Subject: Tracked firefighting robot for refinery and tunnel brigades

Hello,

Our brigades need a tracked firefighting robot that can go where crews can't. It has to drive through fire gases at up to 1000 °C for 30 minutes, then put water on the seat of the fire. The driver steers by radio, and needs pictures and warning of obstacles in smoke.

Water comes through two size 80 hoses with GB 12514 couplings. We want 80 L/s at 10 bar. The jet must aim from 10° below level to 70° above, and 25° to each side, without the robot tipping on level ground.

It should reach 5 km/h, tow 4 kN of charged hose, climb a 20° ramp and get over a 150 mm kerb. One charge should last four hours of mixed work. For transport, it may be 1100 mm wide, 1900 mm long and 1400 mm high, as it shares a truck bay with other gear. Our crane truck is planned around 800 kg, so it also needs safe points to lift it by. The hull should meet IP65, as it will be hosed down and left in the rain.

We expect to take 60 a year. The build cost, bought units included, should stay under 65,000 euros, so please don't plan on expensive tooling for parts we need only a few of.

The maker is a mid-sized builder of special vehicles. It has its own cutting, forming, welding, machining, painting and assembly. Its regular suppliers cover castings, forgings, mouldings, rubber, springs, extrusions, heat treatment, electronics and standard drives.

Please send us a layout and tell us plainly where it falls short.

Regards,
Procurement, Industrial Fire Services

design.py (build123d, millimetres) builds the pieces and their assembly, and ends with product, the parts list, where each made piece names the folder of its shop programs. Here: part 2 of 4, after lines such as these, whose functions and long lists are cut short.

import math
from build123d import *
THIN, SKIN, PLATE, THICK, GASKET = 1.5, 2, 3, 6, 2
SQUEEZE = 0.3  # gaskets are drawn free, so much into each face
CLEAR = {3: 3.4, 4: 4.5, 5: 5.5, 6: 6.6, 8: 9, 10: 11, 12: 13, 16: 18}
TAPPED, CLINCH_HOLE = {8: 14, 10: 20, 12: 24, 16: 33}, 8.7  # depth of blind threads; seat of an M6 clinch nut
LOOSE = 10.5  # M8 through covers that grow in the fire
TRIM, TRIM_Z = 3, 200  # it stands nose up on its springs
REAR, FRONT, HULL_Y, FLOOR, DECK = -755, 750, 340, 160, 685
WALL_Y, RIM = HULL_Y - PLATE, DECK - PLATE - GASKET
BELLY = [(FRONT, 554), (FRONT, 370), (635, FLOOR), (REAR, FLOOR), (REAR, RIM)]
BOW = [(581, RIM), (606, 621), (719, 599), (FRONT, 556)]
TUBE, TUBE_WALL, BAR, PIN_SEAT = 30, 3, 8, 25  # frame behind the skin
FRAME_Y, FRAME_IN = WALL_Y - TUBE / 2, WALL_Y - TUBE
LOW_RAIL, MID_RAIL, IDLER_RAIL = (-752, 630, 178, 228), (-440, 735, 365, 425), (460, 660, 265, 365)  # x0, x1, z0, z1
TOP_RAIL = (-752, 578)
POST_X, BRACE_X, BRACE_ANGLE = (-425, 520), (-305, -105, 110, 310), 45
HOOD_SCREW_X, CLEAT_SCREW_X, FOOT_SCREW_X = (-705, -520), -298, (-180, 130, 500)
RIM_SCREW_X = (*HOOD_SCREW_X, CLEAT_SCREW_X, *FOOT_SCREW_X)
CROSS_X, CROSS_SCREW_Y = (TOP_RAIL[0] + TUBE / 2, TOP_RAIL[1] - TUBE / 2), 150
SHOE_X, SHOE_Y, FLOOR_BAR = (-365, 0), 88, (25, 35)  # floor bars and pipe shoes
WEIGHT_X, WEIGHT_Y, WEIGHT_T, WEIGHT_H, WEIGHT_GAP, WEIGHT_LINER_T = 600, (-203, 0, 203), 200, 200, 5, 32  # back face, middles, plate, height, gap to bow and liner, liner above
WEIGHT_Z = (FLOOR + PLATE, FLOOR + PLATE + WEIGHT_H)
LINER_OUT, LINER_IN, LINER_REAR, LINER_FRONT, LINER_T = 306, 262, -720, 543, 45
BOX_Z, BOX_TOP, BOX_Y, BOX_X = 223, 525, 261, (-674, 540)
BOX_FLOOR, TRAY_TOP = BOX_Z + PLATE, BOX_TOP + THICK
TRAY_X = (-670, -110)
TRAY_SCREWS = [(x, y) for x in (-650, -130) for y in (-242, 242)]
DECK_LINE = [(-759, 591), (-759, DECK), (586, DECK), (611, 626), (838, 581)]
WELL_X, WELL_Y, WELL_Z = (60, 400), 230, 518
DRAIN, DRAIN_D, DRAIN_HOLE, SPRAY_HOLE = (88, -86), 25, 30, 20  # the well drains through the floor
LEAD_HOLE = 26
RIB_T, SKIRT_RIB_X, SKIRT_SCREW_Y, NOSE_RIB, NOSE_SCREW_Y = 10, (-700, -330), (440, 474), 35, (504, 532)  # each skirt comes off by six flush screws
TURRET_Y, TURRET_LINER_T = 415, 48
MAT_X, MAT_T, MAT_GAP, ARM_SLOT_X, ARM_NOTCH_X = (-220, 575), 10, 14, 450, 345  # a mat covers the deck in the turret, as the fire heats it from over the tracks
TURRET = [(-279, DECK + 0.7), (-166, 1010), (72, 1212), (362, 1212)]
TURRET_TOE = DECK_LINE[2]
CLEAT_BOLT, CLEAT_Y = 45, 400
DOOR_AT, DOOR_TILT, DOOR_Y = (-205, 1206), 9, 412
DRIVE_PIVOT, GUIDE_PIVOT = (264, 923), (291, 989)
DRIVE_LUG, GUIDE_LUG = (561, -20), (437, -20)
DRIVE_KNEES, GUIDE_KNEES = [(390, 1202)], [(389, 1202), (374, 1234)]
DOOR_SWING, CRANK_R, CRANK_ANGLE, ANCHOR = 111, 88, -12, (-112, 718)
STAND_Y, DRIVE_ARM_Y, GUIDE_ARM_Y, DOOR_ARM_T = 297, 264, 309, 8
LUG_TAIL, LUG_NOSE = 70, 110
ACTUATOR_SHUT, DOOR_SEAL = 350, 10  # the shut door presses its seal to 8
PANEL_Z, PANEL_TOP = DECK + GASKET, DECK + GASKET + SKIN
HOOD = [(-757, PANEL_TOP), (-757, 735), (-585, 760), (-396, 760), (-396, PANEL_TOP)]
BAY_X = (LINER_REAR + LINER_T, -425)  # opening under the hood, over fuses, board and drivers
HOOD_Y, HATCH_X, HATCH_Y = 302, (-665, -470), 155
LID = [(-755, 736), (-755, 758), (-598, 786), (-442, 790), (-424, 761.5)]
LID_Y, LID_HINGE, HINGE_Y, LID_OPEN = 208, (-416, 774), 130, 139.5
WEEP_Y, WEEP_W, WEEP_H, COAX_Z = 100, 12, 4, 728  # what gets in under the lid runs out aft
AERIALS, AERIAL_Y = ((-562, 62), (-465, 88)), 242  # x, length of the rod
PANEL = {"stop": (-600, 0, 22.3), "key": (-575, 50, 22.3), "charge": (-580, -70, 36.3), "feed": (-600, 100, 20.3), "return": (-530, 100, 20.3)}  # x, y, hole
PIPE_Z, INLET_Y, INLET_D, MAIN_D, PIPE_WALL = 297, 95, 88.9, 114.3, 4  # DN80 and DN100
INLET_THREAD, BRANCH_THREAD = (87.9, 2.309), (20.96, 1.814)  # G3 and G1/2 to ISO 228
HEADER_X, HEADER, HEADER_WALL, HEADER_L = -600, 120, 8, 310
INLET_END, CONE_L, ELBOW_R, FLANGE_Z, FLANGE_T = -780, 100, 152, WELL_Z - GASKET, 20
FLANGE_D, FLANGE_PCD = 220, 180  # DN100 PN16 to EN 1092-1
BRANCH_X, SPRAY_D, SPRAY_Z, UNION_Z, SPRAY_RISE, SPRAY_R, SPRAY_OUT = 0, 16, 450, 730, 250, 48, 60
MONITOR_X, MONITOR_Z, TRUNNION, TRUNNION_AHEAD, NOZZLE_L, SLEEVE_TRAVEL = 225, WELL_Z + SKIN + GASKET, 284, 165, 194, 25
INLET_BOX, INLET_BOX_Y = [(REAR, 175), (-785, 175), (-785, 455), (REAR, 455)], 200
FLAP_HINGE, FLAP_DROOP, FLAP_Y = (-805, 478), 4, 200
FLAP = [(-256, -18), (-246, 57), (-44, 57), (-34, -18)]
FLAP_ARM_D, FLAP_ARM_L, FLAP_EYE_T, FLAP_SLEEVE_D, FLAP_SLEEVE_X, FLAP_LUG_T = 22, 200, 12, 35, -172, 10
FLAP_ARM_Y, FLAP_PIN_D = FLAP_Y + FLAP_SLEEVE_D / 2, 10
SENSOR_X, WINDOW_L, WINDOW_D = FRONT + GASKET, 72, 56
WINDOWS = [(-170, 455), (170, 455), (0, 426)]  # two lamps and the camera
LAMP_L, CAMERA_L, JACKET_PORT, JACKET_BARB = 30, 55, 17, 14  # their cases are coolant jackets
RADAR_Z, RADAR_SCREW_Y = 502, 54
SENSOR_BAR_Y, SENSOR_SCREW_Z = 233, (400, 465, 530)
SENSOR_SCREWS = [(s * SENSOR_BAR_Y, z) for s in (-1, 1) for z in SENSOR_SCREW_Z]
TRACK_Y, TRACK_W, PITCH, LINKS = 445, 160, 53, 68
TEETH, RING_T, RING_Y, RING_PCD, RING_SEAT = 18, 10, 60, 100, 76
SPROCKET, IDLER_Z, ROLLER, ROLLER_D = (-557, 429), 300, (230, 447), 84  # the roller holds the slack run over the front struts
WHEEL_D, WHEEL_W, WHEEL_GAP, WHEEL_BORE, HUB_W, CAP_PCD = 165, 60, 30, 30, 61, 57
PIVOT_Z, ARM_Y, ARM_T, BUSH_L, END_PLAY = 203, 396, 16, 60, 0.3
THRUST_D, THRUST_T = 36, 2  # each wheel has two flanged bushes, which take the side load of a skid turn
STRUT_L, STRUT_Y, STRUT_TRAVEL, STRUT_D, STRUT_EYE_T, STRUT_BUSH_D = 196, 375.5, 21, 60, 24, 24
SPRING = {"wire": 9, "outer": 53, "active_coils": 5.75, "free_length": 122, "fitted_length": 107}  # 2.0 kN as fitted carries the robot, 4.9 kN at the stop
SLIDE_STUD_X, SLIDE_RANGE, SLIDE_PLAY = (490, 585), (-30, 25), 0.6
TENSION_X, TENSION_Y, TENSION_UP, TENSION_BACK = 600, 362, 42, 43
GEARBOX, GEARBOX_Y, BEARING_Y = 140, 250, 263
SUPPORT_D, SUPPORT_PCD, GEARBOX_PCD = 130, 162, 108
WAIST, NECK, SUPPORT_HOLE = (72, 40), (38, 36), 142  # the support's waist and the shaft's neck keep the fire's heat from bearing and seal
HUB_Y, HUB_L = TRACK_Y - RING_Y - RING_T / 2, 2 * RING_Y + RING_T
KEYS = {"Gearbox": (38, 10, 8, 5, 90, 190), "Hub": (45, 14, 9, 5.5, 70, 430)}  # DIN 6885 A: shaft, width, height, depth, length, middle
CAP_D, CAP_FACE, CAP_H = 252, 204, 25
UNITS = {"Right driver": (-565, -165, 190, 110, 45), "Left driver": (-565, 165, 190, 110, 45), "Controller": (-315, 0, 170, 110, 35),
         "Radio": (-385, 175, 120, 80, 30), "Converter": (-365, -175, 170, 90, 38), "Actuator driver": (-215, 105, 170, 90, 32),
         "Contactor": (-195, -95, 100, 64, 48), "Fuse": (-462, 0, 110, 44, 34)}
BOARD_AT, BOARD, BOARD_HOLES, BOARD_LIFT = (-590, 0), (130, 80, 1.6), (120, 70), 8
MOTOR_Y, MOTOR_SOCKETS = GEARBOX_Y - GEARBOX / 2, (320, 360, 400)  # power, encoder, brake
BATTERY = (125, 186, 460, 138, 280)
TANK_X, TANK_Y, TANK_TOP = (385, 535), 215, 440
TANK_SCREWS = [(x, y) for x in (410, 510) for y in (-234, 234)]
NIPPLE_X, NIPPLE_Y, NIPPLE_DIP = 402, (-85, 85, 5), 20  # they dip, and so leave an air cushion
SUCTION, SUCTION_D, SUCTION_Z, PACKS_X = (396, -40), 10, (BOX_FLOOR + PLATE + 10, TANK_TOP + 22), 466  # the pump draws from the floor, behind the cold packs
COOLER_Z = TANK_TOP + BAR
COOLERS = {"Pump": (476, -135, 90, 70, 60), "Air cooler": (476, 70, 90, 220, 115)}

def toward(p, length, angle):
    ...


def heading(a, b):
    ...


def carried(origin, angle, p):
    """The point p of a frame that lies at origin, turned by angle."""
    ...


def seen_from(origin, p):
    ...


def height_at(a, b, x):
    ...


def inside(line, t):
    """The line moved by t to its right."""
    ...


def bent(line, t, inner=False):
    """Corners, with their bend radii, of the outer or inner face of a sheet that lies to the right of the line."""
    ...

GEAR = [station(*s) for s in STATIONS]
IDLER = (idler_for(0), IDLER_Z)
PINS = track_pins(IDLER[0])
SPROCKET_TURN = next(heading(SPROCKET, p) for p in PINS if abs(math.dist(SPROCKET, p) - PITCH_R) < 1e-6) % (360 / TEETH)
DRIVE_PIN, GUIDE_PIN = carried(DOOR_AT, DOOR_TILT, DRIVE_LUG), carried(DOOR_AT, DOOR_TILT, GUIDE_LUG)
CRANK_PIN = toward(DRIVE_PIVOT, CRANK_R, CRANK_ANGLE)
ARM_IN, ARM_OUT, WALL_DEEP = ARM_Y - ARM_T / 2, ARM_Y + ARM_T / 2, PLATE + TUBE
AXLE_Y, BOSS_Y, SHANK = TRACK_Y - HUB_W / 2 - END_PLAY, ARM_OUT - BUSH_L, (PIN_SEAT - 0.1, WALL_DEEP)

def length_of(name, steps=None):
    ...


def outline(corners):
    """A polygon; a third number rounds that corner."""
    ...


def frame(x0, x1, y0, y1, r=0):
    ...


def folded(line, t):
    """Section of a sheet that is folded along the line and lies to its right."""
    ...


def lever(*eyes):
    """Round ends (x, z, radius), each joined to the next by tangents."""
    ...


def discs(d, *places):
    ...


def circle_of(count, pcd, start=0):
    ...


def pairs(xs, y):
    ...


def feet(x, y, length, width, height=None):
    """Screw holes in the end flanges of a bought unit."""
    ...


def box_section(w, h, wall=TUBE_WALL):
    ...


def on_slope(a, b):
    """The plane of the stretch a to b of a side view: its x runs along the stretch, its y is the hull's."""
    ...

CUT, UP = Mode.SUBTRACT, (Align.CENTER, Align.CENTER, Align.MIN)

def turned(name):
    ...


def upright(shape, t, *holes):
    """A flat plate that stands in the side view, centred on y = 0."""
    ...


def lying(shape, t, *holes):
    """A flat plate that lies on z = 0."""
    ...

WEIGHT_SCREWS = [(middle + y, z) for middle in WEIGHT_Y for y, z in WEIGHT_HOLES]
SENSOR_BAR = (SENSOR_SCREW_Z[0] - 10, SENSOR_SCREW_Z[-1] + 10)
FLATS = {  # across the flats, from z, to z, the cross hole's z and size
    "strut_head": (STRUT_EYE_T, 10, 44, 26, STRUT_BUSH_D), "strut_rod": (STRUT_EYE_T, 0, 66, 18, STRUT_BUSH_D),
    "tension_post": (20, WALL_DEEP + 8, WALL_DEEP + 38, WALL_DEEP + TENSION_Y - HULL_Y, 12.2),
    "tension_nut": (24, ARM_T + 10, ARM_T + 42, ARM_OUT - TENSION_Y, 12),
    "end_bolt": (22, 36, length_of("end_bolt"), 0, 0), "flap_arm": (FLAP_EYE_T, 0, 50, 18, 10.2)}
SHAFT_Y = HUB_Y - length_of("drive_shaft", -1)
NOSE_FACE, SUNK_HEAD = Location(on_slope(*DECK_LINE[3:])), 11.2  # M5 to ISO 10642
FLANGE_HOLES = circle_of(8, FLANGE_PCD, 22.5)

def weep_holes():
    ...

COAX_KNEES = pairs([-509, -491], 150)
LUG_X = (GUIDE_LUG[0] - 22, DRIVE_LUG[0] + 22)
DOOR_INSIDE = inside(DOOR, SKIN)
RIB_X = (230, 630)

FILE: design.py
def make_door_rib():
    crown = [(x, height_at(*DOOR_INSIDE[2:4], x)) for x in RIB_X]
    low = DRIVE_LUG[1] - 15
    edge = [*crown, (RIB_X[1], 30), (LUG_X[1], 6), (LUG_X[1], 0), (DRIVE_LUG[0] + 14, low, 13), (GUIDE_LUG[0] - 14, low, 13), (LUG_X[0], 0), (LUG_X[0], 6), (RIB_X[0], 36)]
    return upright(outline(edge), THICK, discs(16, DRIVE_LUG, GUIDE_LUG))


def make_door_stand():
    edge = [(140, DECK), (DRIVE_PIVOT[0] - 26, DRIVE_PIVOT[1] + 12), (GUIDE_PIVOT[0] - 18, GUIDE_PIVOT[1] + 26, 20), (GUIDE_PIVOT[0] + 22, GUIDE_PIVOT[1] + 26, 20), (385, DECK)]
    return upright(outline(edge), THICK, discs(16, DRIVE_PIVOT, GUIDE_PIVOT), outline([(205, DECK + 40, 14), (278, 900, 14), (325, DECK + 40, 14)]))


def make_drive_arm():
    knee, end, crank = (seen_from(DRIVE_PIVOT, p) for p in (*DRIVE_KNEES, DRIVE_PIN, CRANK_PIN))
    return upright(lever((*crank, 13), (0, 0, 22), (*knee, 16), (*end, 16)), DOOR_ARM_T, discs(20, (0, 0), end), discs(12, crank))


def make_guide_arm():
    *knees, end = (seen_from(GUIDE_PIVOT, p) for p in (*GUIDE_KNEES, GUIDE_PIN))
    with BuildPart() as arm:  # its neck reaches round the edge of the roof
        with BuildSketch(Plane.XZ):
            add(lever((0, 0, 18), *((*k, 13) for k in knees), (*end, 13)))
            add(discs(32, end))
            add(discs(20, (0, 0), end), mode=CUT)
        extrude(amount=DOOR_ARM_T / 2, both=True)
    return arm.part


def make_actuator_lug():
    foot = DECK - ANCHOR[1]
    return upright(outline([(-LUG_TAIL, foot), (-LUG_TAIL, foot + 8), (-14, foot + 14, 6), (-13, 13, 12), (13, 13, 12), (14, foot + 10, 6), (LUG_NOSE, foot + 6), (LUG_NOSE, foot)]), DOOR_ARM_T, discs(12, (0, 0)))


# ================================================================ water path
def make_header():
    with BuildPart() as header:
        extrude(Plane.XZ * box_section(HEADER, HEADER, HEADER_WALL), HEADER_L / 2, both=True)
        extrude(Plane.YZ * discs(HEADER_PORTS[0], (-INLET_Y, 0), (INLET_Y, 0)), -HEADER, mode=CUT)
        extrude(Plane.YZ * discs(HEADER_PORTS[1], (0, 0)), HEADER, mode=CUT)
    return header.part


HEADER_PORTS = (78, 81)
MAIN_X = (HEADER_X + HEADER / 2 + CONE_L, MONITOR_X - ELBOW_R)
RISER_L = FLANGE_Z - 6 - PIPE_Z - ELBOW_R


def make_header_end():
    half = HEADER / 2 - 3
    return upright(frame(-half, half, -half, half, 6), BAR)


def make_main_pipe():
    with BuildPart() as pipe:
        with BuildSketch(Plane.YZ.offset(MAIN_X[0])):
            Circle(MAIN_D / 2)
            Circle(MAIN_D / 2 - PIPE_WALL, mode=CUT)
        extrude(amount=MAIN_X[1] - MAIN_X[0])
        extrude(discs(22, (BRANCH_X, 0)), MAIN_D, mode=CUT)
    return pipe.part


def make_riser():
    return lying(discs(MAIN_D, (0, 0)), RISER_L, discs(MAIN_D - 2 * PIPE_WALL, (0, 0)))


def make_riser_flange():
    return lying(discs(FLANGE_D, (0, 0)), FLANGE_T, discs(MAIN_D + 0.3, (0, 0)), discs(16, *FLANGE_HOLES))


def make_pipe_shoe():
    line = [(SHOE_Y + 18, 0), (MAIN_D / 2, 0), (MAIN_D / 2, PIPE_Z - BOX_FLOOR + 6)]
    with BuildPart() as shoe:
        extrude(Plane.YZ * folded(line, THICK), 70, both=True)
        extrude(discs(LOOSE, (0, SHOE_Y)), THICK, mode=CUT)
    return shoe.part


def make_spray_riser():
    return lying(discs(SPRAY_D, (0, 0)), UNION_Z - 2 - SPRAY_Z, discs(SPRAY_D - 2 * SKIN, (0, 0)))  # the deck slides down over it


def make_spray_pipe():
    with BuildPart() as pipe:
        with BuildLine(Plane.XZ) as path:
            FilletPolyline((0, 0), (0, SPRAY_RISE + SPRAY_R), (SPRAY_R + SPRAY_OUT, SPRAY_RISE + SPRAY_R), radius=SPRAY_R)
        with BuildSketch():
            Circle(SPRAY_D / 2)
            Circle(SPRAY_D / 2 - SKIN, mode=CUT)
        sweep(path=path.line)
    return pipe.part


# ================================================================ equipment
BATTERY_SCREWS = [(x, s * y) for s in (-1, 1) for x, y in feet(*BATTERY)]
BOARD_SCREWS = [(a * BOARD_HOLES[0] / 2, b * BOARD_HOLES[1] / 2) for a in (-1, 0, 1) for b in (-1, 1)]
UNIT_SCREWS = [p for unit in UNITS.values() for p in feet(*unit)]
MOTOR_LEADS = pairs([SPROCKET[0] + x for x in MOTOR_SOCKETS], MOTOR_Y)
COOLER_SCREWS = [p for unit in COOLERS.values() for p in feet(*unit)]


def make_equipment_box():
    line = [(BOX_Y - 30, BOX_TOP), (BOX_Y, BOX_TOP), (BOX_Y, BOX_Z), (-BOX_Y, BOX_Z), (-BOX_Y, BOX_TOP), (30 - BOX_Y, BOX_TOP)]
    with BuildPart() as box:
        extrude(Plane.YZ.offset(BOX_X[0]) * folded(line, PLATE), BOX_X[1] - BOX_X[0])
        extrude(Plane.XZ * frame(TRAY_X[1], FRONT, 290, DECK, 20), HULL_Y, both=True, mode=CUT)  # low sides beside the batteries
        extrude(Plane.XZ * discs(SUPPORT_D + 6, SPROCKET), HULL_Y, both=True, mode=CUT)
        with BuildSketch(Plane.XY.offset(BOX_Z)):
            add(discs(LOOSE, *pairs(SHOE_X, SHOE_Y)))
            add(discs(CLINCH_HOLE, *BATTERY_SCREWS, *TANK_SCREWS))
            add(discs(DRAIN_D + 6, DRAIN))
        extrude(amount=PLATE, mode=CUT)
        extrude(Pos(0, 0, BOX_TOP) * discs(CLINCH_HOLE, *TRAY_SCREWS), -PLATE, mode=CUT)
    return box.part


def make_equipment_tray():
    standoffs = [carried(BOARD_AT, 0, p) for p in BOARD_SCREWS]
    return lying(frame(*TRAY_X, 6 - BOX_Y, BOX_Y - 6, 8), THICK, discs(7.5, *TRAY_SCREWS), discs(5, *UNIT_SCREWS), discs(3, *standoffs),
                 discs(LEAD_HOLE, *MOTOR_LEADS))


TANK = [(-TANK_Y, BOX_FLOOR + PLATE), (-TANK_Y, TANK_TOP), (TANK_Y, TANK_TOP), (TANK_Y, BOX_FLOOR + PLATE)]
COOLER_RAIL_X, COOLER_SCREW_Y = (sorted(set(row)) for row in zip(*COOLER_SCREWS))


def make_tank_shell():
    with BuildPart() as shell:
        extrude(Plane.YZ.offset(TANK_X[0] + SKIN) * folded(TANK, SKIN), TANK_X[1] - TANK_X[0] - 2 * SKIN)
        extrude(Pos(0, 0, TANK_TOP) * discs(12, *((NIPPLE_X, y) for y in NIPPLE_Y)), -SKIN, mode=CUT)
        extrude(Pos(0, 0, TANK_TOP) * discs(SUCTION_D + 0.2, SUCTION), -SKIN, mode=CUT)
    return shell.part


def make_tank_cheek():
    return upright(outline(bent(TANK, SKIN)), SKIN)


def make_tank_base():
    return lying(frame(TANK_X[0] - 5, TANK_X[1] + 5, -248, 248, 5), PLATE, discs(7, *TANK_SCREWS))


def make_suction_pipe():
    return ring(SUCTION_D, SUCTION_D - 2 * THIN, SUCTION_Z[1] - SUCTION_Z[0])


def make_cooler_rail():
    return lying(frame(-10, 10, 20 - TANK_Y, TANK_Y - 20), BAR, discs(5, *((0, y) for y in COOLER_SCREW_Y)))


def make_sensor_plate():
    with BuildPart() as plate:
        with BuildSketch(Plane.YZ):
            add(frame(-250, 250, 380, 548, 8))
            add(frame(-44, 44, RADAR_Z - 19, RADAR_Z + 19, 4), mode=CUT)
            add(discs(40, *WINDOWS), mode=CUT)
            add(discs(7, *SENSOR_SCREWS), mode=CUT)
            add(discs(CLEAR[5], (-RADAR_SCREW_Y, RADAR_Z), (RADAR_SCREW_Y, RADAR_Z)), mode=CUT)
        extrude(amount=PLATE)
    return plate.part


def make_power_board():
    return lying(frame(-BOARD[0] / 2, BOARD[0] / 2, -BOARD[1] / 2, BOARD[1] / 2), BOARD[2], discs(3.2, *BOARD_SCREWS))


# ================================================================ plain turned pieces
def make_pivot_pin():
    return turned("pivot_pin")


def make_slide_stud():
    return turned("slide_stud")


def make_arm_boss():
    return turned("arm_boss")


def make_strut_stud():
    return turned("strut_stud")


def make_roller_axle():
    return turned("roller_axle")


def make_wheel_axle():
    return turned("wheel_axle")


def make_strut_pin():
    return turned("strut_pin")


def make_carrier_roller():
    return turned("carrier_roller")


def make_strut_tube():
    return turned("strut_tube")


def make_drive_stud():
    return turned("drive_stud")


def make_guide_stud():
    return turned("guide_stud")


def make_window_tube():
    return turned("window_tube")


def make_inlet_pipe():
    return turned("inlet_pipe")


def make_branch_nipple():
    return turned("branch_nipple")


def make_hose_nipple():
    return turned("hose_nipple")


def make_short_aerial():
    return lying(discs(6, (0, 0)), AERIALS[0][1])


def make_long_aerial():
    return lying(discs(6, (0, 0)), AERIALS[1][1])


def make_strut_spring():
    return lying(discs(SPRING["outer"], (0, 0)), SPRING["fitted_length"], discs(SPRING["outer"] - 2 * SPRING["wire"], (0, 0)))


# ================================================================ standard parts
def ring(outer, bore, length):
    with BuildPart() as piece:
        Cylinder(outer / 2, length, align=UP)
        if bore:
            Cylinder(bore / 2, length, align=UP, mode=CUT)
    return piece.part


def cap_screw(d, length):
    head, key = {3: (5.5, 2.5), 4: (7, 3), 5: (8.5, 4), 6: (10, 5), 8: (13, 6), 10: (16, 8), 12: (18, 10)}[d]
    with BuildPart() as screw:
        revolve(Plane.XZ * outline([(0, -length), (d / 2, -length), (d / 2, 0), (head / 2, 0), (head / 2, d), (0, d)]), Axis.Z)
        with BuildSketch(Plane.XY.offset(d)):
            RegularPolygon(key / 2, 6, major_radius=False)
        extrude(amount=-0.55 * d, mode=CUT)
    return screw.part


def button_screw(d, length):
    head, high, key = {6: (10.5, 3.3, 4), 8: (14, 4.4, 5)}[d]
    with BuildPart() as screw:
        with BuildSketch(Plane.XZ):
            with BuildLine():
                Polyline((0.6 * key, high), (0, high), (0, -length), (d / 2, -length), (d / 2, 0), (head / 2, 0), (head / 2, 0.15 * high))
                RadiusArc((0.6 * key, high), (head / 2, 0.15 * high), d)
            make_face()
        revolve(axis=Axis.Z)
        with BuildSketch(Plane.XY.offset(high)):
            RegularPolygon(key / 2, 6, major_radius=False)
        extrude(amount=-0.6 * high, mode=CUT)
    return screw.part


def sunk_screw(d, length):
    with BuildPart() as screw:
        revolve(Plane.XZ * outline([(0, -length), (d / 2, -length), (d / 2, (d - SUNK_HEAD) / 2), (SUNK_HEAD / 2, 0), (0, 0)]), Axis.Z)
        with BuildSketch():
            RegularPolygon(1.5, 6, major_radius=False)
        extrude(amount=-2.3, mode=CUT)
    return screw.part


ACROSS = {8: 13, 10: 16, 12: 18, 16: 24}


def hex_bolt(d, length):
    with BuildPart() as bolt:
        with BuildSketch():
            RegularPolygon(ACROSS[d] / 2, 6, major_radius=False)
        extrude(amount={8: 5.3, 10: 6.4, 12: 7.5}[d])
        extrude(discs(d, (0, 0)), -length)
    return bolt.part


def nut(d, high, flange=0, across=0):
    with BuildPart() as piece:
        with BuildSketch():
            RegularPolygon((across or ACROSS[d]) / 2, 6, major_radius=False)
        extrude(amount=high)
        if flange:
            Cylinder(flange / 2, d / 6, align=UP)
        Cylinder(d / 2, high, align=UP, mode=CUT)
    return piece.part


def stack(steps, z=0, bore=0):
    """A bought round part: (diameter, length) of each step from z up."""
    with BuildPart() as piece:
        for d, length in steps:
            with BuildSketch(Plane.XY.offset(z)):
                Circle(d / 2)
                if bore:
                    Circle(bore / 2, mode=CUT)
            extrude(amount=length)
            z += length
    return piece.part


def shoulder_screw(d, length, thread, thread_l):
    with BuildPart() as screw:
        add(stack([(thread, thread_l), (d - 0.05, length), (1.5 * d, 0.7 * d)], -length - thread_l))
        with BuildSketch(Plane.XY.offset(0.7 * d)):
            RegularPolygon(d / 4, 6, major_radius=False)
        extrude(amount=-0.4 * d, mode=CUT)
    return screw.part


def make_tommy_screw():
    with BuildPart() as screw:
        add(stack([(6, 14), (12, 12)], -14))
        with Locations((0, 0, 7)):
            Cylinder(3.5, 36, rotation=(0, 90, 0))
    return screw.part


FLAP_DISC, TENSION_DISC = (20, 10.2, 1.1, 1.25), (25, 12.2, 1.5, 1.75)  # DIN 2093 A: outside, bore, thickness, height when pressed by 0.3


def disc_spring(outer, bore, t, high):
    with BuildPart() as disc:
        revolve(Plane.XZ * outline([(outer / 2, 0), (outer / 2, t), (bore / 2, high), (bore / 2, high - t)]), Axis.Z)
    return disc.part


def grommet(hole, bore, panel):
    return stack([(hole + 2.4, 2), (hole, panel), (hole + 5, 2)], -2, bore)


def key(name):
    _, width, height, _, length, _ = KEYS[name]
    with BuildPart() as piece:
        with BuildSketch(Plane.YZ):
            SlotOverall(length - 0.2, width - 0.03, rotation=90)
        extrude(amount=height)
    return piece.part


def hinge_half(moving):
    """A weld-on hinge along z: the fixed half has the pin and a foot toward -y, the moving half a rib toward -y."""
    foot = HINGE_RIB if moving else LID_HINGE[1] - HOOD[2][1]
    with BuildPart() as half:
        with BuildSketch(Plane.XY.offset(0.2 if moving else -35)):
            Circle(7)
            add(frame(-3, 3, -foot, 0))
        extrude(amount=35)
        Cylinder(4.05 if moving else 4, 27 if moving else 25, align=UP, mode=CUT if moving else Mode.ADD)
    return half.part


LID_SLOPE = heading(*LID[-2:])
HINGE_RIB = carried((0, 0), -LID_SLOPE, seen_from(LID[-1], LID_HINGE))[1]


def make_feedthrough():
    with BuildPart() as bush:
        add(stack([(12, 14), (26, 5), (18, 12)], -14))
        extrude(Pos(0, 0, 17) * discs(6, (0, 0)), -14, mode=CUT)
    return bush.part


# ================================================================ insulation: microporous panels, bought formed to size
def make_floor_liner():
    with BuildPart() as liner:
        extrude(Pos(0, 0, BOX_Z) * frame(LINER_REAR, LINER_FRONT, -LINER_OUT, LINER_OUT), FLOOR + PLATE - BOX_Z)
        with Locations(*((x, 0, FLOOR + PLATE) for x in SHOE_X)):
            Box(FLOOR_BAR[0] + 10, 2 * HULL_Y, FLOOR_BAR[1] + 1, align=UP, mode=CUT)
        extrude(discs(DRAIN_D + 1, DRAIN), BOX_Z, mode=CUT)
        extrude(discs(25, *pairs(SHOE_X, SHOE_Y)), BOX_Z, mode=CUT)
        extrude(Pos(0, 0, BOX_Z) * discs(16, *BATTERY_SCREWS, *TANK_SCREWS), -10, mode=CUT)
    return liner.part


def make_side_liner():
    return upright(frame(LINER_REAR, LINER_FRONT, BOX_Z, RIM), LINER_OUT - LINER_IN, discs(SUPPORT_D + 2, SPROCKET))


def make_rear_liner():
    with BuildPart() as liner:
        with BuildSketch(Plane.YZ.offset(LINER_REAR)):
            add(frame(-LINER_IN, LINER_IN, BOX_Z, RIM))
            add(discs(INLET_D + 2, (-INLET_Y, PIPE_Z), (INLET_Y, PIPE_Z)), mode=CUT)
        extrude(amount=LINER_T)
    return liner.part


def make_bow_liner():
    shell = inside([*BOW, *BELLY[1:3]], PLATE + 5)
    back, bulkhead, sill = SENSOR_X - WINDOW_L, WEIGHT_X - THICK, WEIGHT_Z[1] + WEIGHT_LINER_T
    with BuildPart() as liner:
        edge = [(LINER_FRONT, RIM - BAR - 4), (shell[0][0], RIM - BAR - 4), *shell[1:-1], (shell[-1][0], FLOOR + PLATE), (LINER_FRONT, FLOOR + PLATE)]
        extrude(Plane.XZ * outline(edge), LINER_OUT, both=True)
        extrude(Plane.XZ * outline([(LINER_FRONT, sill), (back, sill), (back, 545), (LINER_FRONT, 570)]), LINER_IN, both=True, mode=CUT)
        extrude(Plane.XZ * frame(bulkhead - WEIGHT_GAP, FRONT, FLOOR, WEIGHT_Z[1] + 1), HULL_Y, both=True, mode=CUT)  # the counterweights stay on its hot side
        extrude(Plane.YZ.offset(bulkhead) * discs(22, *WEIGHT_SCREWS), -12, mode=CUT)
        with BuildSketch(Plane.YZ.offset(back)):
            add(discs(WINDOW_D + 2, *WINDOWS))
            add(frame(-65, 65, RADAR_Z - 26, RADAR_Z + 26))
        extrude(amount=WINDOW_L, mode=CUT)
        for y in (-SENSOR_BAR_Y, SENSOR_BAR_Y):
            extrude(Plane.YZ.offset(FRONT) * frame(y - 14, y + 14, SENSOR_BAR[0] - 4, SENSOR_BAR[1] + 4), -PLATE - BAR - 2, mode=CUT)
    return liner.part


def make_deck_liner():
    with BuildPart() as liner:
        with BuildSketch():
            add(frame(BAY_X[1], LINER_FRONT - 1, 1 - LINER_IN, LINER_IN - 1))
            add(frame(WELL_X[0] - 4, WELL_X[1] + 4, -WELL_Y - 4, WELL_Y + 4), mode=CUT)
            add(discs(SPRAY_HOLE + 4, (BRANCH_X, 0)), mode=CUT)
        extrude(amount=LINER_T)
    return liner.part


def make_bay_liner():
    return lying(frame(BAY_X[0] + 1, BAY_X[1] - 1, 1 - LINER_IN, LINER_IN - 1, 10), LINER_T + PLATE + GASKET, frame(HATCH_X[0] + 10, HATCH_X[1], -HATCH_Y, HATCH_Y, 10))  # the hull's air cools the panel's middle


def make_bay_gasket():
    return lying(frame(REAR + 3, HOOD[-1][0], -HULL_Y, HULL_Y, 4), GASKET + 2 * SQUEEZE, frame(*BAY_X, -LINER_IN, LINER_IN, 10),
                 discs(LOOSE, *pairs(HOOD_SCREW_X, FRAME_Y)), discs(18, *pairs(CROSS_X[:1], CROSS_SCREW_Y)))


def make_shaft_seal():
    """Its case is 0.08 tight in the support, and only its lip touches the shaft."""
    lip, case, width = 49.85 / 2, 72.08 / 2, 8
    with BuildPart() as seal:
        revolve(Plane.XZ * outline([(lip + 2, 0), (case, 0), (case, width), (lip + 2, width), (lip, width / 2)]), Axis.Z)
    return seal.part


def make_waist_liner():
    with BuildPart() as half:
        add(lying(discs(SUPPORT_D - 1, (0, 0)), WAIST[1], discs(WAIST[0] + 0.4, (0, 0)), discs(12, *circle_of(6, GEARBOX_PCD))))
        split(bisect_by=Plane.YZ)
    return half.part


def make_deck_gasket():
    return lying(frame(TOP_RAIL[0], TOP_RAIL[1], -HULL_Y, HULL_Y), GASKET + 2 * SQUEEZE, frame(TOP_RAIL[0] + TUBE, TOP_RAIL[1] - TUBE, -FRAME_IN, FRAME_IN),
                 discs(LOOSE, *pairs(RIM_SCREW_X, FRAME_Y), *pairs(CROSS_X, CROSS_SCREW_Y)))


def make_sensor_gasket():
    return lying(frame(-250, 250, 380, 548, 8), GASKET + 2 * SQUEEZE, frame(-212, 212, 394, 532, 8), discs(7, *SENSOR_SCREWS))


def make_turret_liner():
    floor = DECK + PLATE
    shell, room = inside(TURRET, SKIN), inside(TURRET, SKIN + TURRET_LINER_T)
    heel = (height_at(room[0][::-1], room[1][::-1], floor + MAT_T), floor + MAT_T)
    notch = [(ARM_NOTCH_X, room[-1][1]), (ARM_NOTCH_X, shell[-1][1] - 20), shell[-1], (FRONT, shell[-1][1]), (FRONT, room[-1][1])]
    with BuildPart() as liner:
        extrude(Plane.XZ * outline([*((*p, 6) for p in shell[:3]), shell[3], TURRET_TOE]), TURRET_Y - SKIN, both=True)
        extrude(Plane.XZ * outline([heel, *room[1:], (FRONT, room[-1][1]), (FRONT, heel[1])]), TURRET_Y - SKIN - TURRET_LINER_T, both=True, mode=CUT)
        split(bisect_by=Plane.XY.offset(floor))
        with BuildSketch(Plane.XY.offset(floor)):  # a ledge stays over each of the turret's feet
            add(frame(heel[0], FRONT, -STAND_Y - MAT_GAP / 2, STAND_Y + MAT_GAP / 2))
            add(discs(18, *pairs(FOOT_SCREW_X, FRAME_Y)))
        extrude(amount=MAT_T, mode=CUT)
        for s in (-1, 1):  # notches for the door's arms leave the roof covered
            extrude(Plane.XZ.offset(s * 290) * outline(notch), 60, both=True, mode=CUT)
        extrude(on_slope(*TURRET[:2]) * discs(36, *pairs([CLEAT_BOLT], FRAME_Y)), -16, mode=CUT)
    return liner.part


def make_turret_mat():
    half = STAND_Y - MAT_GAP / 2
    lug, shut_arm = (ANCHOR[0] - LUG_TAIL - MAT_GAP / 2, ANCHOR[0] + LUG_NOSE + MAT_GAP / 2), (ARM_SLOT_X, FRONT)
    slots = [frame(*x, y - MAT_GAP / 2, y + MAT_GAP / 2) for x, y in pairs([lug, shut_arm], DRIVE_ARM_Y)]
    return lying(frame(*MAT_X, -half, half), MAT_T, frame(BRANCH_X - SPRAY_HOLE, FRONT, -WELL_Y, WELL_Y), *slots)

def make_door_liner():
    with BuildPart() as liner:
        extrude(Plane.XZ * outline([(20, THIN), (20, height_at(*DOOR_INSIDE[1:3], 20)), (*DOOR_INSIDE[2], 6), (645, height_at(*DOOR_INSIDE[2:4], 645)), (645, THIN)]), DOOR_Y - SKIN - 3, both=True)
        for s in (-1, 1):
            extrude(frame(RIB_X[0] - 4, RIB_X[1] + 4, s * STAND_Y - 7, s * STAND_Y + 7), 70, mode=CUT)
    return liner.part


def make_hood_liner():
    with BuildPart() as liner:
        extrude(Plane.XZ * outline([(*p, 3 * bool(r)) for *p, r in bent(HOOD, SKIN, inner=True)]), HOOD_Y - SKIN - 3, both=True)
        extrude(frame(HATCH_X[0] - 2, HATCH_X[1] + 2, -HATCH_Y, HATCH_Y), 800, mode=CUT)
        for knee, aerial in zip(COAX_KNEES, pairs([x for x, _ in AERIALS], AERIAL_Y)):  # a narrow way for each aerial's lead
            extrude(lever((*knee, 5), (*aerial, 5)), COAX_Z + 5, mode=CUT)
            extrude(discs(24, aerial), HOOD[2][1], mode=CUT)
        extrude(discs(20, *pairs(CROSS_X[:1], CROSS_SCREW_Y)), PANEL_TOP + 2, mode=CUT)  # over the deck screws' heads
        extrude(Plane.YZ.offset(HOOD[0][0]) * weep_holes(), HATCH_X[0] - HOOD[0][0], mode=CUT)
    return liner.part


def make_lid_liner():
    seat = [(x, z + 0.3) for x, z in [(LID[-1][0] - 3, HOOD[2][1]), HOOD[2], (LID[0][0] + SKIN, height_at(*HOOD[1:3], LID[0][0] + SKIN))]]
    with BuildPart() as liner:
        extrude(Plane.XZ * outline([*((*p, 3) for p in inside(LID, SKIN)[1:-1]), *seat]), LID_Y - SKIN - 3, both=True)
        extrude(Pos(0, 0, 738) * frame(HATCH_X[0] + 8, HATCH_X[1] - 8, 5 - HATCH_Y, HATCH_Y - 5, 10), 26)  # plug in the hatch
    return liner.part


def make_flap_liner():
    shell = inside(FLAP, SKIN)
    with BuildPart() as liner:
        extrude(Plane.XZ * outline([shell[0], (*shell[1], 3), (*shell[2], 3), shell[3]]), FLAP_Y - SKIN - 3, both=True)
        split(bisect_by=Plane.XY.offset(4))
    return liner.part


def make_cold_packs():
    with BuildPart() as packs:  # a stack of sealed plates, with gaps for the coolant
        with Locations((PACKS_X, 0, 0)):
            Box(126, 404, 8, align=UP)
            with GridLocations(0, 41, 1, 10):
                Box(126, 35, 180, align=UP)
    return packs.part


# ================================================================ bought units
def make_gearbox():
    """Right-angle gearbox with a hollow shaft along z, its planetary input stage toward +x."""
    with BuildPart() as case:
        with BuildSketch():
            RectangleRounded(GEARBOX, GEARBOX, 12)
        extrude(amount=GEARBOX / 2, both=True)
        Cylinder(84.95 / 2, 2 * (BEARING_Y - MOTOR_Y))  # a spigot on each face
        extrude(Plane.YZ * discs(124, (0, 0)), 145)
        extrude(Plane.YZ.offset(145) * frame(-65, 65, -65, 65, 10), 15)
        Cylinder(55.1 / 2, 2 * GEARBOX, mode=CUT)
        for s in (-1, 1):
            extrude(Pos(0, 0, s * GEARBOX / 2) * discs(74, (0, 0)), s * 20, mode=CUT)
            extrude(Pos(0, 0, s * GEARBOX / 2) * discs(10, *circle_of(6, GEARBOX_PCD)), -s * 24, mode=CUT)
    return case.part


def make_gearbox_output():
    shaft, width, height, depth = KEYS["Gearbox"][:4]
    return lying(discs(55, (0, 0)), BEARING_Y - SHAFT_Y + 16, discs(shaft, (0, 0)), frame(0, shaft / 2 + height - depth + 0.3, -width / 2, width / 2))


def make_drive_motor():
    with BuildPart() as motor:
        extrude(Plane.YZ.offset(160) * frame(-65, 65, -65, 65, 10), 14)
        extrude(Plane.YZ.offset(174) * frame(-64, 64, -64, 64, 26), 196)  # stator
        extrude(Plane.YZ.offset(370) * discs(122, (0, 0)), 50)  # brake
        extrude(Plane.YZ.offset(420) * discs(84, (0, 0)), 26)  # encoder
        extrude(Plane.XZ * discs(26, *((x, 0) for x in MOTOR_SOCKETS)), -84)  # keyed sockets
    return motor.part


def bearing_ring(outer):
    with BuildPart() as piece:  # 6209: 45 x 85 x 19
        section = [(42.5, 0), (42.5, 19), (36, 19), (36, 18), (29.05, 18), (29.05, 1), (36, 1), (36, 0)] if outer else [(22.5, 0), (29, 0), (29, 19), (22.5, 19)]
        revolve(Plane.XZ * outline(section), Axis.Z)
    return piece.part


def sockets(name):
    """x, y, z of the row of keyed sockets or terminals on top of a unit."""
    x, y, length, _, height = {**UNITS, **COOLERS}[name]
    count = {"Right driver": 7, "Left driver": 7, "Controller": 7, "Radio": 5, "Converter": 3, "Actuator driver": 7, "Contactor": 3, "Fuse": 3, "Pump": 3, "Air cooler": 3}[name]
    return [(x + (length - 56) * (k / (count - 1) - 0.5), y, (TRAY_TOP if name in UNITS else COOLER_Z) + height + 6) for k in range(count)]


def unit(name, fins=0):
    """A cased unit with two end flanges."""
    x, _, length, width, height = {**UNITS, **COOLERS}[name]
    with BuildPart() as case:
        extrude(frame(-length / 2, length / 2, -width / 2, width / 2, 4), 4)
        extrude(frame(17 - length / 2, length / 2 - 17, -width / 2, width / 2, 5), height)
        extrude(discs(CLEAR[5], *feet(0, 0, length, width)), 4, mode=CUT)
        extrude(discs(12, *((p[0] - x, 0) for p in sockets(name))), height + 6)
        if fins:
            with Locations(*((0, s * (14 + 8 * k), height) for s in (-1, 1) for k in range(fins))):
                Box(length, 4, 16, mode=CUT)
    return case.part


def make_air_cooler():
    _, _, length, _, height = COOLERS["Air cooler"]
    fans = [(y, height / 2 + 2) for y in (-52, 52)]
    with BuildPart() as cooler:
        add(unit("Air cooler"))
        with BuildSketch(Plane.YZ.offset(17 - length / 2)):  # two fans blow rearward
            add(discs(88, *fans))
            add(discs(34, *fans), mode=CUT)
        extrude(amount=20, mode=CUT)
        with BuildSketch(Plane.YZ):  # air ways between the fins
            with Locations(*((s * y, height / 2 + 2) for s in (-1, 1) for y in (18, 24, 30, 74, 80, 86))):
                Rectangle(3, 44)
        extrude(amount=length / 2, both=True, mode=CUT)
    return cooler.part


BATTERY_POLES = (-190, -150, -110)  # plus, minus, charging and data


def make_battery():
    _, _, length, width, height = BATTERY
    with BuildPart() as pack:
        extrude(frame(-length / 2, length / 2, -width / 2, width / 2, 4), 6)
        extrude(frame(22 - length / 2, length / 2 - 22, -width / 2, width / 2, 8), height)
        extrude(discs(7, *feet(0, 0, length, width)), 6, mode=CUT)
        extrude(discs(22, *((x, 0) for x in BATTERY_POLES)), height + 10)
    return pack.part


def window_unit(length):
    """Lamp or camera: a hollow snout that presses the pane home, an M52 thread, and the cooled case behind."""
    with BuildPart() as piece:
        add(stack([(WINDOW_D, length), (52, 15), (49.6, WINDOW_L - 23)], -length - 2))
        extrude(Pos(0, 0, WINDOW_L) * discs(40, (0, 0)), 16 - WINDOW_L, mode=CUT)
        extrude(Pos(0, 0, -length - 2) * discs(10, (-JACKET_PORT, 0), (JACKET_PORT, 0)), -JACKET_BARB)
    return piece.part


def make_window_gasket():
    low, high = -2 * SQUEEZE, GASKET + 2 * SQUEEZE
    with BuildPart() as packing:  # its lip keeps the pane off the tube
        revolve(Plane.XZ * outline([(20, low), (24.95, low), (24.95, GASKET + 2.8), (23.05, GASKET + 2.8), (23.05, high), (20, high)]), Axis.Z)
    return packing.part


def make_radar():
    return lying(frame(-63, 63, -24, 24, 4), 26, discs(5, (-RADAR_SCREW_Y, 0), (RADAR_SCREW_Y, 0)))


def make_radar_gasket():
    return lying(frame(-64, 64, -25, 25, 3), GASKET + 2 * SQUEEZE, frame(-44, 44, -19, 19, 4), discs(6, (-RADAR_SCREW_Y, 0), (RADAR_SCREW_Y, 0)))


def make_radar_window():
    return lying(frame(-64, 64, -25, 25, 3), WINDOW_L - GASKET, discs(6, (-RADAR_SCREW_Y, 0), (RADAR_SCREW_Y, 0)))


def make_hose_coupling():
    with BuildPart() as coupling:  # size 80 to GB 12514, on a G3 thread
        revolve(Plane.XZ * outline([(INLET_THREAD[0] / 2, 0), (52, 0), (52, 12), (63, 16), (63, 34, 2), (54, 34), (54, 28), (38, 28), (38, 20), (INLET_THREAD[0] / 2, 20)]), Axis.Z)
        with Locations((0, 49, 28), (0, -49, 28)):
            Box(26, 6, 12, align=UP)
    return coupling.part


def make_pipe_cone():
    line = [(0, INLET_D / 2), (15, INLET_D / 2), (CONE_L - 15, MAIN_D / 2), (CONE_L, MAIN_D / 2)]
    with BuildPart() as cone:
        revolve(outline(line + inside(line, PIPE_WALL)[::-1]), Axis.X)
    return cone.part


def make_pipe_elbow():
    with BuildPart() as elbow:
        with BuildSketch(Plane.YZ):
            Circle(MAIN_D / 2)
            Circle(MAIN_D / 2 - PIPE_WALL, mode=CUT)
        revolve(axis=Axis((0, 0, ELBOW_R), (0, -1, 0)), revolution_arc=90)
    return elbow.part


BRANCH_Z = PIPE_Z + MAIN_D / 2 - 6
VALVE_Z = BRANCH_Z + length_of("branch_nipple") - 12


def make_spray_valve():
    with BuildPart() as valve:
        with BuildSketch():
            RegularPolygon(16, 6, major_radius=False)
        extrude(amount=SPRAY_Z - VALVE_Z + 20)
        with Locations((-36, 0, 32)):
            Box(44, 30, 36)  # coil
        Cylinder(6, 200, mode=CUT)
        extrude(discs(BRANCH_THREAD[0], (0, 0)), 12, mode=CUT)
        extrude(Pos(0, 0, SPRAY_Z - VALVE_Z) * discs(SPRAY_D, (0, 0)), 20, mode=CUT)
    return valve.part


def make_spray_union():
    with BuildPart() as union:
        with BuildSketch():
            RegularPolygon(13.5, 6, major_radius=False)
            Circle(SPRAY_D / 2 - SKIN, mode=CUT)
        extrude(amount=23, both=True)
        for s in (-1, 1):
            extrude(Pos(0, 0, s) * discs(SPRAY_D, (0, 0)), s * 22, mode=CUT)
    return union.part


def make_sprinkler():
    with BuildPart() as nozzle:
        revolve(Plane.XZ * outline([(SPRAY_D / 2, -16), (13, -16), (13, 10), (7, 26), (2.5, 26), (6, 0), (SPRAY_D / 2, 0)]), Axis.Z)
    return nozzle.part


WATERWAY, WATERWAY_BORE, WATERWAY_R, WORM_OFF = 92, 80, 62, 82
MOTOR_SEATS = {"slew": Pos(-WORM_OFF, -60, 79) * Rot(90, 0, 0), "elevation": Pos(TRUNNION_AHEAD - WORM_OFF, 84, TRUNNION + 60)}  # in the monitor's frame
MOTOR_SCREWS = pairs((-25, 25), 25)
PAD_X, COLLAR_X = 82, 112
IMAGER_SEATS, ACTUATOR_SEATS = [Pos(PAD_X + x, 0, 51) for x in (-13, 13)], [Pos(PAD_X, -51, z) * Rot(90, 0, 0) for z in (-23, 23)]  # on the barrel


def motor_flange(t, hole):
    return lying(frame(-32, 32, -32, 32, 7), t, discs(hole, *MOTOR_SCREWS))


def waterway(path, d):
    with BuildPart() as pipe:
        with BuildSketch(Plane(path @ 0, z_dir=path % 0)):
            Circle(d / 2)
        sweep(path=path)
    return pipe.part


def make_monitor_base():
    with BuildPart() as base:
        revolve(Plane.XZ * outline([(50, 0), (FLANGE_D / 2, 0), (FLANGE_D / 2, FLANGE_T), (58, FLANGE_T, 5), (58, 52), (74, 58), (74, 100), (50, 100), (50, 60), (WATERWAY_BORE / 2, 60)]), Axis.Z)
        extrude(Plane.XZ * discs(42, (-WORM_OFF, 79)), 60, both=True)  # worm housing
        add(MOTOR_SEATS["slew"] * motor_flange(-10, 5))
        extrude(Pos(0, 0, 69.8) * discs(2 * WORM_OFF - 23, (0, 0)), 18.4, mode=CUT)  # room for the worm wheel
        extrude(Plane.XZ.offset(60) * discs(24.2, (-WORM_OFF, 79)), -110, mode=CUT)
        extrude(discs(CLEAR[16], *FLANGE_HOLES), FLANGE_T, mode=CUT)
    return base.part


def make_monitor_elbow():
    low, out, loop_r = 112 + WATERWAY_R, 104, 80
    axis, worm = (TRUNNION_AHEAD, TRUNNION), (TRUNNION_AHEAD - WORM_OFF, 84)
    climb = heading((0, low), axis)
    straight = [(x, out + loop_r, z) for x, z in (toward((0, low), loop_r, climb), toward(axis, -loop_r, climb))]
    with BuildLine() as path:
        TangentArc((0, 0, 112), (0, WATERWAY_R, low), tangent=(0, 0, 1))
        Line((0, WATERWAY_R, low), (0, out, low))
        TangentArc((0, out, low), straight[0], tangent=(0, 1, 0))
        Line(*straight)
        TangentArc(straight[1], (TRUNNION_AHEAD, out, TRUNNION), tangent=Vector(straight[1]) - straight[0])
    with BuildPart() as elbow:
        add(waterway(path.wire(), WATERWAY))
        add(waterway(path.wire(), WATERWAY_BORE), mode=CUT)
        add(stack([(99.8, 9.8), (2 * WORM_OFF - 25, 18), (99.8, 12.2), (132, 11.8)], 60.2, WATERWAY_BORE))  # spigot with its worm wheel
        with BuildSketch(Plane.XZ.offset(-out)):  # elevation swivel
            add(discs(148, axis))
            add(discs(WATERWAY_BORE, axis), mode=CUT)
        extrude(amount=40)
        extrude(Plane.XZ.offset(-100) * discs(100, axis), 40, mode=CUT)
        extrude(Pos(0, 0, TRUNNION) * discs(42, worm), 60, both=True)  # worm housing
        add(MOTOR_SEATS["elevation"] * motor_flange(-10, 5))
        extrude(Plane.XZ.offset(-93.2) * discs(2 * WORM_OFF - 23, axis), 18.4, mode=CUT)
        extrude(Pos(0, 0, TRUNNION + 60) * discs(24.2, worm), -110, mode=CUT)
    return elbow.part


def make_monitor_motor():
    with BuildPart() as motor:
        add(stack([(52, 38), (56, 70), (40, 16)]))  # gearhead, motor, encoder
        add(motor_flange(6, CLEAR[5]))
    return motor.part


def make_monitor_barrel():
    """Origin on the elevation axis, the jet along +x."""
    with BuildLine() as path:
        JernArc((0, WATERWAY_R), (0, -1), WATERWAY_R, 90)
    r, bore = WATERWAY / 2, WATERWAY_BORE / 2
    with BuildPart() as barrel:
        add(waterway(path.wire(), WATERWAY))
        add(waterway(path.wire(), WATERWAY_BORE), mode=CUT)
        revolve(frame(bore, 49.9, WATERWAY_R, 99.8), Axis.Y)
        revolve(frame(bore, WORM_OFF - 12.5, 75, 93), Axis.Y)  # worm wheel
        revolve(outline([(WATERWAY_R, bore), (WATERWAY_R, r), (104, r), (104, 57), (COLLAR_X, 57), (COLLAR_X, 50), (177, 50), (177, 53), (187, 53), (187, bore)]), Axis.X)
        revolve(outline([(COLLAR_X, 0), (118, 6), (172, 6), (190, 32), (NOZZLE_L, 32), (NOZZLE_L, 0)]), Axis.X)  # baffle: its ring gap equals a bore of 48
        with Locations((132, 0, 0)):
            Box(24, 4, 2 * bore + 4)
        with Locations((PAD_X, 0, r)):  # pads for the imager and the sleeve's actuator
            Box(38, 30, 10)
        with Locations((PAD_X, -r, 0)):
            Box(38, 10, 58)
        for seat in IMAGER_SEATS + ACTUATOR_SEATS:
            extrude(seat * discs(5, (0, 0)), -9, mode=CUT)
    return barrel.part


def make_nozzle_sleeve():
    start = COLLAR_X + SLEEVE_TRAVEL
    with BuildPart() as sleeve:
        revolve(outline([(start, 50.1), (start, 58), (178, 58), (182, 62), (212, 62, 3), (212, 57), (200, 53.2), (177, 53.2), (177, 50.1)]), Axis.X)
        with Locations((start + 30, -70, 0)):
            Box(10, 30, 16)
        extrude(Plane.YZ.offset(start + 25) * discs(8, (-78, 0)), -70)  # push rod
    return sleeve.part


def make_sleeve_actuator():
    with BuildPart() as actuator:
        extrude(Plane.YZ.offset(COLLAR_X) * discs(36, (-78, 0)), -85)
        with Locations((PAD_X, -58, 0)):
            Box(40, 14, 10)
        extrude(Plane.XZ.offset(51) * frame(PAD_X - 20, PAD_X + 20, -29, 29, 4), 4)
        for seat in ACTUATOR_SEATS:
            extrude(seat * discs(CLEAR[5], (0, 0)), 4, mode=CUT)
        extrude(Plane.YZ.offset(COLLAR_X) * discs(8.2, (-78, 0)), -50, mode=CUT)
    return actuator.part


def make_imager():
    with BuildPart() as imager:
        extrude(Plane.YZ.offset(18) * frame(-38, 38, WATERWAY / 2 + 5, 104, 8), 84)
        extrude(Plane.YZ.offset(102) * discs(28, (-18, 84), (18, 84)), 8)
        for seat in IMAGER_SEATS:
            extrude(seat * discs(CLEAR[5], (0, 0)), 60, mode=CUT)
    return imager.part


def make_actuator_housing():
    """Rear pin at the origin along y, the rod toward +x, the motor above."""
    with BuildPart() as housing:
        extrude(Plane.XZ * outline([(-14, -14, 13), (22, -14), (22, 14), (-14, 14, 13)]), 12.5, both=True)
        Box(40, DOOR_ARM_T + 0.4, 40, mode=CUT)
        extrude(Plane.XZ * discs(10.1, (0, 0)), 20, both=True, mode=CUT)
        extrude(Plane.YZ.offset(22) * frame(-24, 24, -22, 70, 20), 45)
        extrude(Plane.YZ.offset(67) * discs(42, (0, 46)), 92)
        extrude(Plane.YZ.offset(67) * discs(38, (0, 0)), ACTUATOR_SHUT - 135)
        extrude(Plane.YZ.offset(70) * discs(25.2, (0, 0)), ACTUATOR_SHUT, mode=CUT)
    return housing.part


def make_actuator_rod():
    with BuildPart() as rod:
        extrude(Plane.YZ.offset(13) * discs(25, (0, 0)), 57 - ACTUATOR_SHUT)
        Box(26, 25, 22)
        Box(116, DOOR_ARM_T + 0.4, 40, mode=CUT)
        extrude(Plane.XZ * discs(10.1, (0, 0)), 20, both=True, mode=CUT)
    return rod.part


# ================================================================ places
HULL = Pos(0, 0, TRIM_Z) * Rot(0, -TRIM, 0) * Pos(0, 0, -TRIM_Z)
SIDES = (-1, 1)  # right, left
FORWARD, BACKWARD, DOWNWARD = Rot(0, 90, 0), Rot(0, -90, 0), Rot(180, 0, 0)  # where a piece's z points
FACING = Location(Plane.YZ)
WHEELS = [(s, g) for s in SIDES for g in GEAR]


def at(x=0, y=0, z=0):
    return HULL * Pos(x, y, z)


def beside(p, y, turn=0):
    """At a point of the side view, turned nose up."""
    return at(p[0], y, p[1]) * Rot(0, -turn, 0)


def outward(s, p, y, turn=0):
    return beside(p, s * y, turn) * Rot(-90 * s, 0, 0)


def inward(s, p, y, turn=0):
    return beside(p, s * y, turn) * Rot(90 * s, 0, 0)


def both(y, p=(0, 0), turn=0):
    return [beside(p, s * y, turn) for s in SIDES]


def level(z, places):
    return [at(x, y, z) for x, y in places]


def on_drive(y, turn=0, count=1, pcd=0, start=0):
    return [outward(s, SPROCKET, y, turn) * Pos(*p) for s in SIDES for p in circle_of(count, pcd, start)]


def on_struts(z):
    return [beside(g["top"], s * STRUT_Y, -g["lean"]) * Pos(0, 0, z) for s, g in WHEELS]


def on_wheels(y):
    """Eight road wheels, then the two idlers."""
    return [outward(s, g["wheel"], y, -TRIM) for s, g in WHEELS] + [outward(s, IDLER, y) for s in SIDES]


def arms_of(kind):
    return [beside(g["pivot"], s * ARM_Y, g["angle"]) for s, g in WHEELS if g["kind"] == kind]


def on_windows(x, which=slice(None)):
    return [at(x, y, z) * FORWARD for y, z in WINDOWS[which]]


def on_panel(*names, z=PANEL_TOP):
    return level(z, [PANEL[n][:2] for n in names])


TRACK = [beside(a, s * TRACK_Y, heading(a, b)) for s in SIDES for a, b in zip(PINS, PINS[1:])]
PIN_AXES = [place * Rot(90 if k < LINKS else -90, 0, 0) for k, place in enumerate(TRACK)]
CLOSING_PIN = 42  # a bolt, so that the track can be opened
FLAP_AT, DOOR_OPEN = beside(FLAP_HINGE, 0, FLAP_DROOP), beside(DOOR_AT, 0, DOOR_TILT)
MONITOR, BARREL = at(MONITOR_X, 0, MONITOR_Z), at(MONITOR_X + TRUNNION_AHEAD, 0, MONITOR_Z + TRUNNION)
TENSIONER, TENSION_NUT = (TENSION_X, IDLER_Z + TENSION_UP), (IDLER[0] - TENSION_BACK, IDLER_Z + TENSION_UP)
SPRING_SEAT = -FLATS["strut_head"][3] - SPRING["fitted_length"]
TUBE_END = 4 - FLATS["strut_head"][3] - length_of("strut_tube")
PUSH = heading(ANCHOR, CRANK_PIN)
NOSE_SLOPE = heading(*DECK_LINE[3:5])
BACK = [HULL * Location(on_slope(*TURRET[:2])) * Pos(CLEAT_BOLT, s * FRAME_Y) for s in SIDES]
FLAP_IN, FLAP_OUT = FLAP_ARM_Y - FLAP_EYE_T / 2 - FLAP_LUG_T, FLAP_ARM_Y + FLAP_EYE_T / 2
SUPPORT_FACE, BAR_TOP = GEARBOX_Y + length_of("shaft_support", 3), FLOOR + PLATE + FLOOR_BAR[1]
DRIVE_IN, GUIDE_OUT = DRIVE_ARM_Y - DOOR_ARM_T / 2, GUIDE_ARM_Y + DOOR_ARM_T / 2

PLACES = {
    "Belly": [HULL],
    "Side plate": both(HULL_Y - PLATE / 2),
    "Bow cover": [HULL],
    "Lower rail": both(FRAME_Y),
    "Middle rail": both(FRAME_Y),
    "Idler rail": both(FRAME_Y),
    "Corner post": both(FRAME_Y, (CROSS_X[0], 0)),
    "Upper post": [at(x, s * FRAME_Y) for s in SIDES for x in POST_X],
    "Roller post": both(FRAME_Y, (ROLLER[0], 0)),
    "Brace": [beside((x, (MID_RAIL[2] + LOW_RAIL[3]) / 2), s * FRAME_Y) * Rot(0, 0, 180 * k) * Rot(0, -BRACE_ANGLE, 0) for s in SIDES for k, x in enumerate(BRACE_X)],
    "Top rail": both(FRAME_Y, (0, RIM - BAR)),
    "Cross rail": [at(x, 0, RIM - BAR) for x in CROSS_X],
    "Floor bar": [at(x, 0, FLOOR + PLATE) for x in SHOE_X],
    "Bow bulkhead": [at(WEIGHT_X - THICK) * FACING],
    "Counterweight": [at(0, y) for y in WEIGHT_Y],
    "Weight screw": [at(WEIGHT_X - THICK, y, z) * BACKWARD for y, z in WEIGHT_SCREWS],
    "Sensor bar": [at(FRONT - PLATE - BAR, s * SENSOR_BAR_Y) * FACING for s in SIDES],
    "Drive pad": on_drive(WALL_Y - BAR),
    "Inlet box": [HULL],
    "Inlet cheek": both(INLET_BOX_Y - SKIN / 2),
    "Tow eye": level(FLOOR - RIB_T, pairs([REAR], INLET_BOX_Y + 40)),
    "Pivot pin": [outward(s, g["pivot"], FRAME_IN) for s, g in WHEELS],
    "Slide stud": [outward(s, (x, IDLER_Z), FRAME_IN) for s in SIDES for x in SLIDE_STUD_X],
    "Strut stud": [outward(s, g["top"], FRAME_IN) for s, g in WHEELS],
    "Roller axle": [outward(s, ROLLER, FRAME_IN) for s in SIDES],
    "Tension post": [outward(s, TENSIONER, FRAME_IN) * Rot(0, 0, 90) for s in SIDES],
    "Track link": TRACK,
    "Track pin": [place for k, place in enumerate(PIN_AXES) if k % LINKS != CLOSING_PIN],
    "Master bolt": [place * Pos(0, 0, TRACK_W / 2) for place in PIN_AXES[CLOSING_PIN::LINKS]],
    "Master nut": [place * Pos(0, 0, -TRACK_W / 2) * DOWNWARD for place in PIN_AXES[CLOSING_PIN::LINKS]],
    "Rear arm": arms_of("Rear"),
    "Middle arm": arms_of("Middle"),
    "Front arm": arms_of("Front"),
    "Arm boss": [outward(s, g["pivot"], BOSS_Y) for s, g in WHEELS],
    "Arm bush": [outward(s, g["pivot"], BOSS_Y) for s, g in WHEELS],
    "Wheel axle": on_wheels(ARM_IN),
    "Road wheel": on_wheels(TRACK_Y),
    "Wheel bush": [place * end * Pos(0, 0, -HUB_W / 2) for place in on_wheels(TRACK_Y) for end in (Pos(), DOWNWARD)],
    "Hub cap": on_wheels(TRACK_Y + HUB_W / 2),
    "Hub screw": [place * Pos(*p) for place in on_wheels(TRACK_Y + HUB_W / 2 + 4) for p in circle_of(4, CAP_PCD, 45)],
    "Axle nut": on_wheels(TRACK_Y + HUB_W / 2 + THRUST_T + END_PLAY) + [outward(s, ROLLER, TRACK_Y + HUB_W / 2 + END_PLAY) for s in SIDES],
    "Pivot nut": [outward(s, g["pivot"], ARM_OUT + END_PLAY) for s, g in WHEELS] + [outward(s, (x, IDLER_Z), ARM_OUT + SLIDE_PLAY) for s in SIDES for x in SLIDE_STUD_X],
    "Strut head": on_struts(-FLATS["strut_head"][3]),
    "Strut tube": on_struts(TUBE_END),
    "Strut gland": on_struts(TUBE_END - 3),
    "Strut rod": on_struts(-STRUT_L - FLATS["strut_rod"][3]),
    "Strut spring": on_struts(SPRING_SEAT),
    "Strut bush": [outward(s, g[end], STRUT_Y - 10) for end in ("top", "eye") for s, g in WHEELS],
    "Strut pin": [outward(s, g["eye"], ARM_IN - length_of("strut_pin", 2)) for s, g in WHEELS],
    "Strut nut": [outward(s, g["eye"], ARM_OUT) for s, g in WHEELS] + [outward(s, g["top"], STRUT_Y + STRUT_EYE_T / 2 + END_PLAY) for s, g in WHEELS],
    "Carrier roller": [outward(s, ROLLER, TRACK_Y - HUB_W / 2) for s in SIDES],
    "Roller bush": [outward(s, ROLLER, TRACK_Y - BUSH_L / 2) for s in SIDES],
    "Idler slide": both(ARM_Y, IDLER),
    "Tension nut": [inward(s, TENSION_NUT, ARM_OUT) * Rot(0, 0, 90) for s in SIDES],
    "Tension screw": [place * Pos(-10 - TENSION_DISC[3], 0, 0) * BACKWARD for place in both(TENSION_Y, TENSIONER)],
    "Tension disc spring": [place * Pos(-10, 0, 0) * BACKWARD for place in both(TENSION_Y, TENSIONER)],
    "Jam nut": [place * Pos(x, 0, 0) * FORWARD for place in both(TENSION_Y, TENSIONER) for x in (10, 16)],
    "Shaft support": on_drive(GEARBOX_Y),
    "Waist liner": [place * Rot(0, 0, turn) for place in on_drive(HULL_Y - WAIST[1]) for turn in (0, 180)],
    "Support gasket": on_drive(WALL_Y - 0.5),
    "Support screw": on_drive(SUPPORT_FACE, 0, 6, SUPPORT_PCD, 30),
    "Shaft bush": on_drive(GEARBOX_Y + 82),
    "Shaft sleeve": on_drive(GEARBOX_Y + 42),
    "Shaft seal": on_drive(GEARBOX_Y + 34),
    "Bearing outer ring": on_drive(BEARING_Y),
    "Bearing inner ring": on_drive(BEARING_Y),
    "Drive shaft": on_drive(SHAFT_Y, SPROCKET_TURN),
    "Gearbox key": [place * Pos(KEYS["Gearbox"][0] / 2 - KEYS["Gearbox"][3], 0) for place in on_drive(KEYS["Gearbox"][5], SPROCKET_TURN)],
    "Hub key": [place * Pos(KEYS["Hub"][0] / 2 - KEYS["Hub"][3], 0) for place in on_drive(KEYS["Hub"][5], SPROCKET_TURN)],
    "Gearbox": [place * Rot(90, 0, 0) for place in both(MOTOR_Y, SPROCKET)],
    "Gearbox output": on_drive(SHAFT_Y - 16, SPROCKET_TURN),
    "Drive motor": [place * Rot(90, 0, 0) for place in both(MOTOR_Y, SPROCKET)],
    "Gearbox screw": on_drive(SUPPORT_FACE + 1, 0, 6, GEARBOX_PCD),
    "Large sealing ring": on_drive(SUPPORT_FACE, 0, 6, GEARBOX_PCD),
    "Shaft washer": on_drive(SHAFT_Y - 16 - THICK),
    "Shaft screw": [inward(s, SPROCKET, SHAFT_Y - 16 - THICK) for s in SIDES],
    "Sprocket hub": on_drive(HUB_Y, SPROCKET_TURN),
    "Sprocket ring": on_drive(HUB_Y, SPROCKET_TURN) + on_drive(HUB_Y + HUB_L - RING_T, SPROCKET_TURN),
    "Ring screw": [place * DOWNWARD for place in on_drive(HUB_Y, SPROCKET_TURN, 6, RING_PCD, 30)] + on_drive(HUB_Y + HUB_L, SPROCKET_TURN, 6, RING_PCD, 30),
    "End bolt": on_drive(HUB_Y + HUB_L - length_of("end_bolt", 2)),
    "Sprocket cap": [inward(s, SPROCKET, HUB_Y + HUB_L + CAP_H - SKIN) for s in SIDES],
    "Cap screw": on_drive(HUB_Y + HUB_L + CAP_H),
    "Floor liner": [HULL],
    "Side liner": both((LINER_IN + LINER_OUT) / 2),
    "Rear liner": [HULL],
    "Bow liner": [HULL],
    "Standoff": level(BAR_TOP, pairs(SHOE_X, SHOE_Y)),
    "Equipment box": [HULL],
    "Box nut": [place * DOWNWARD for place in level(BOX_Z, BATTERY_SCREWS + TANK_SCREWS) + level(BOX_TOP - PLATE, TRAY_SCREWS)],
    "Header": [at(HEADER_X, 0, PIPE_Z)],
    "Header end": both((HEADER_L + BAR) / 2, (HEADER_X, PIPE_Z)),
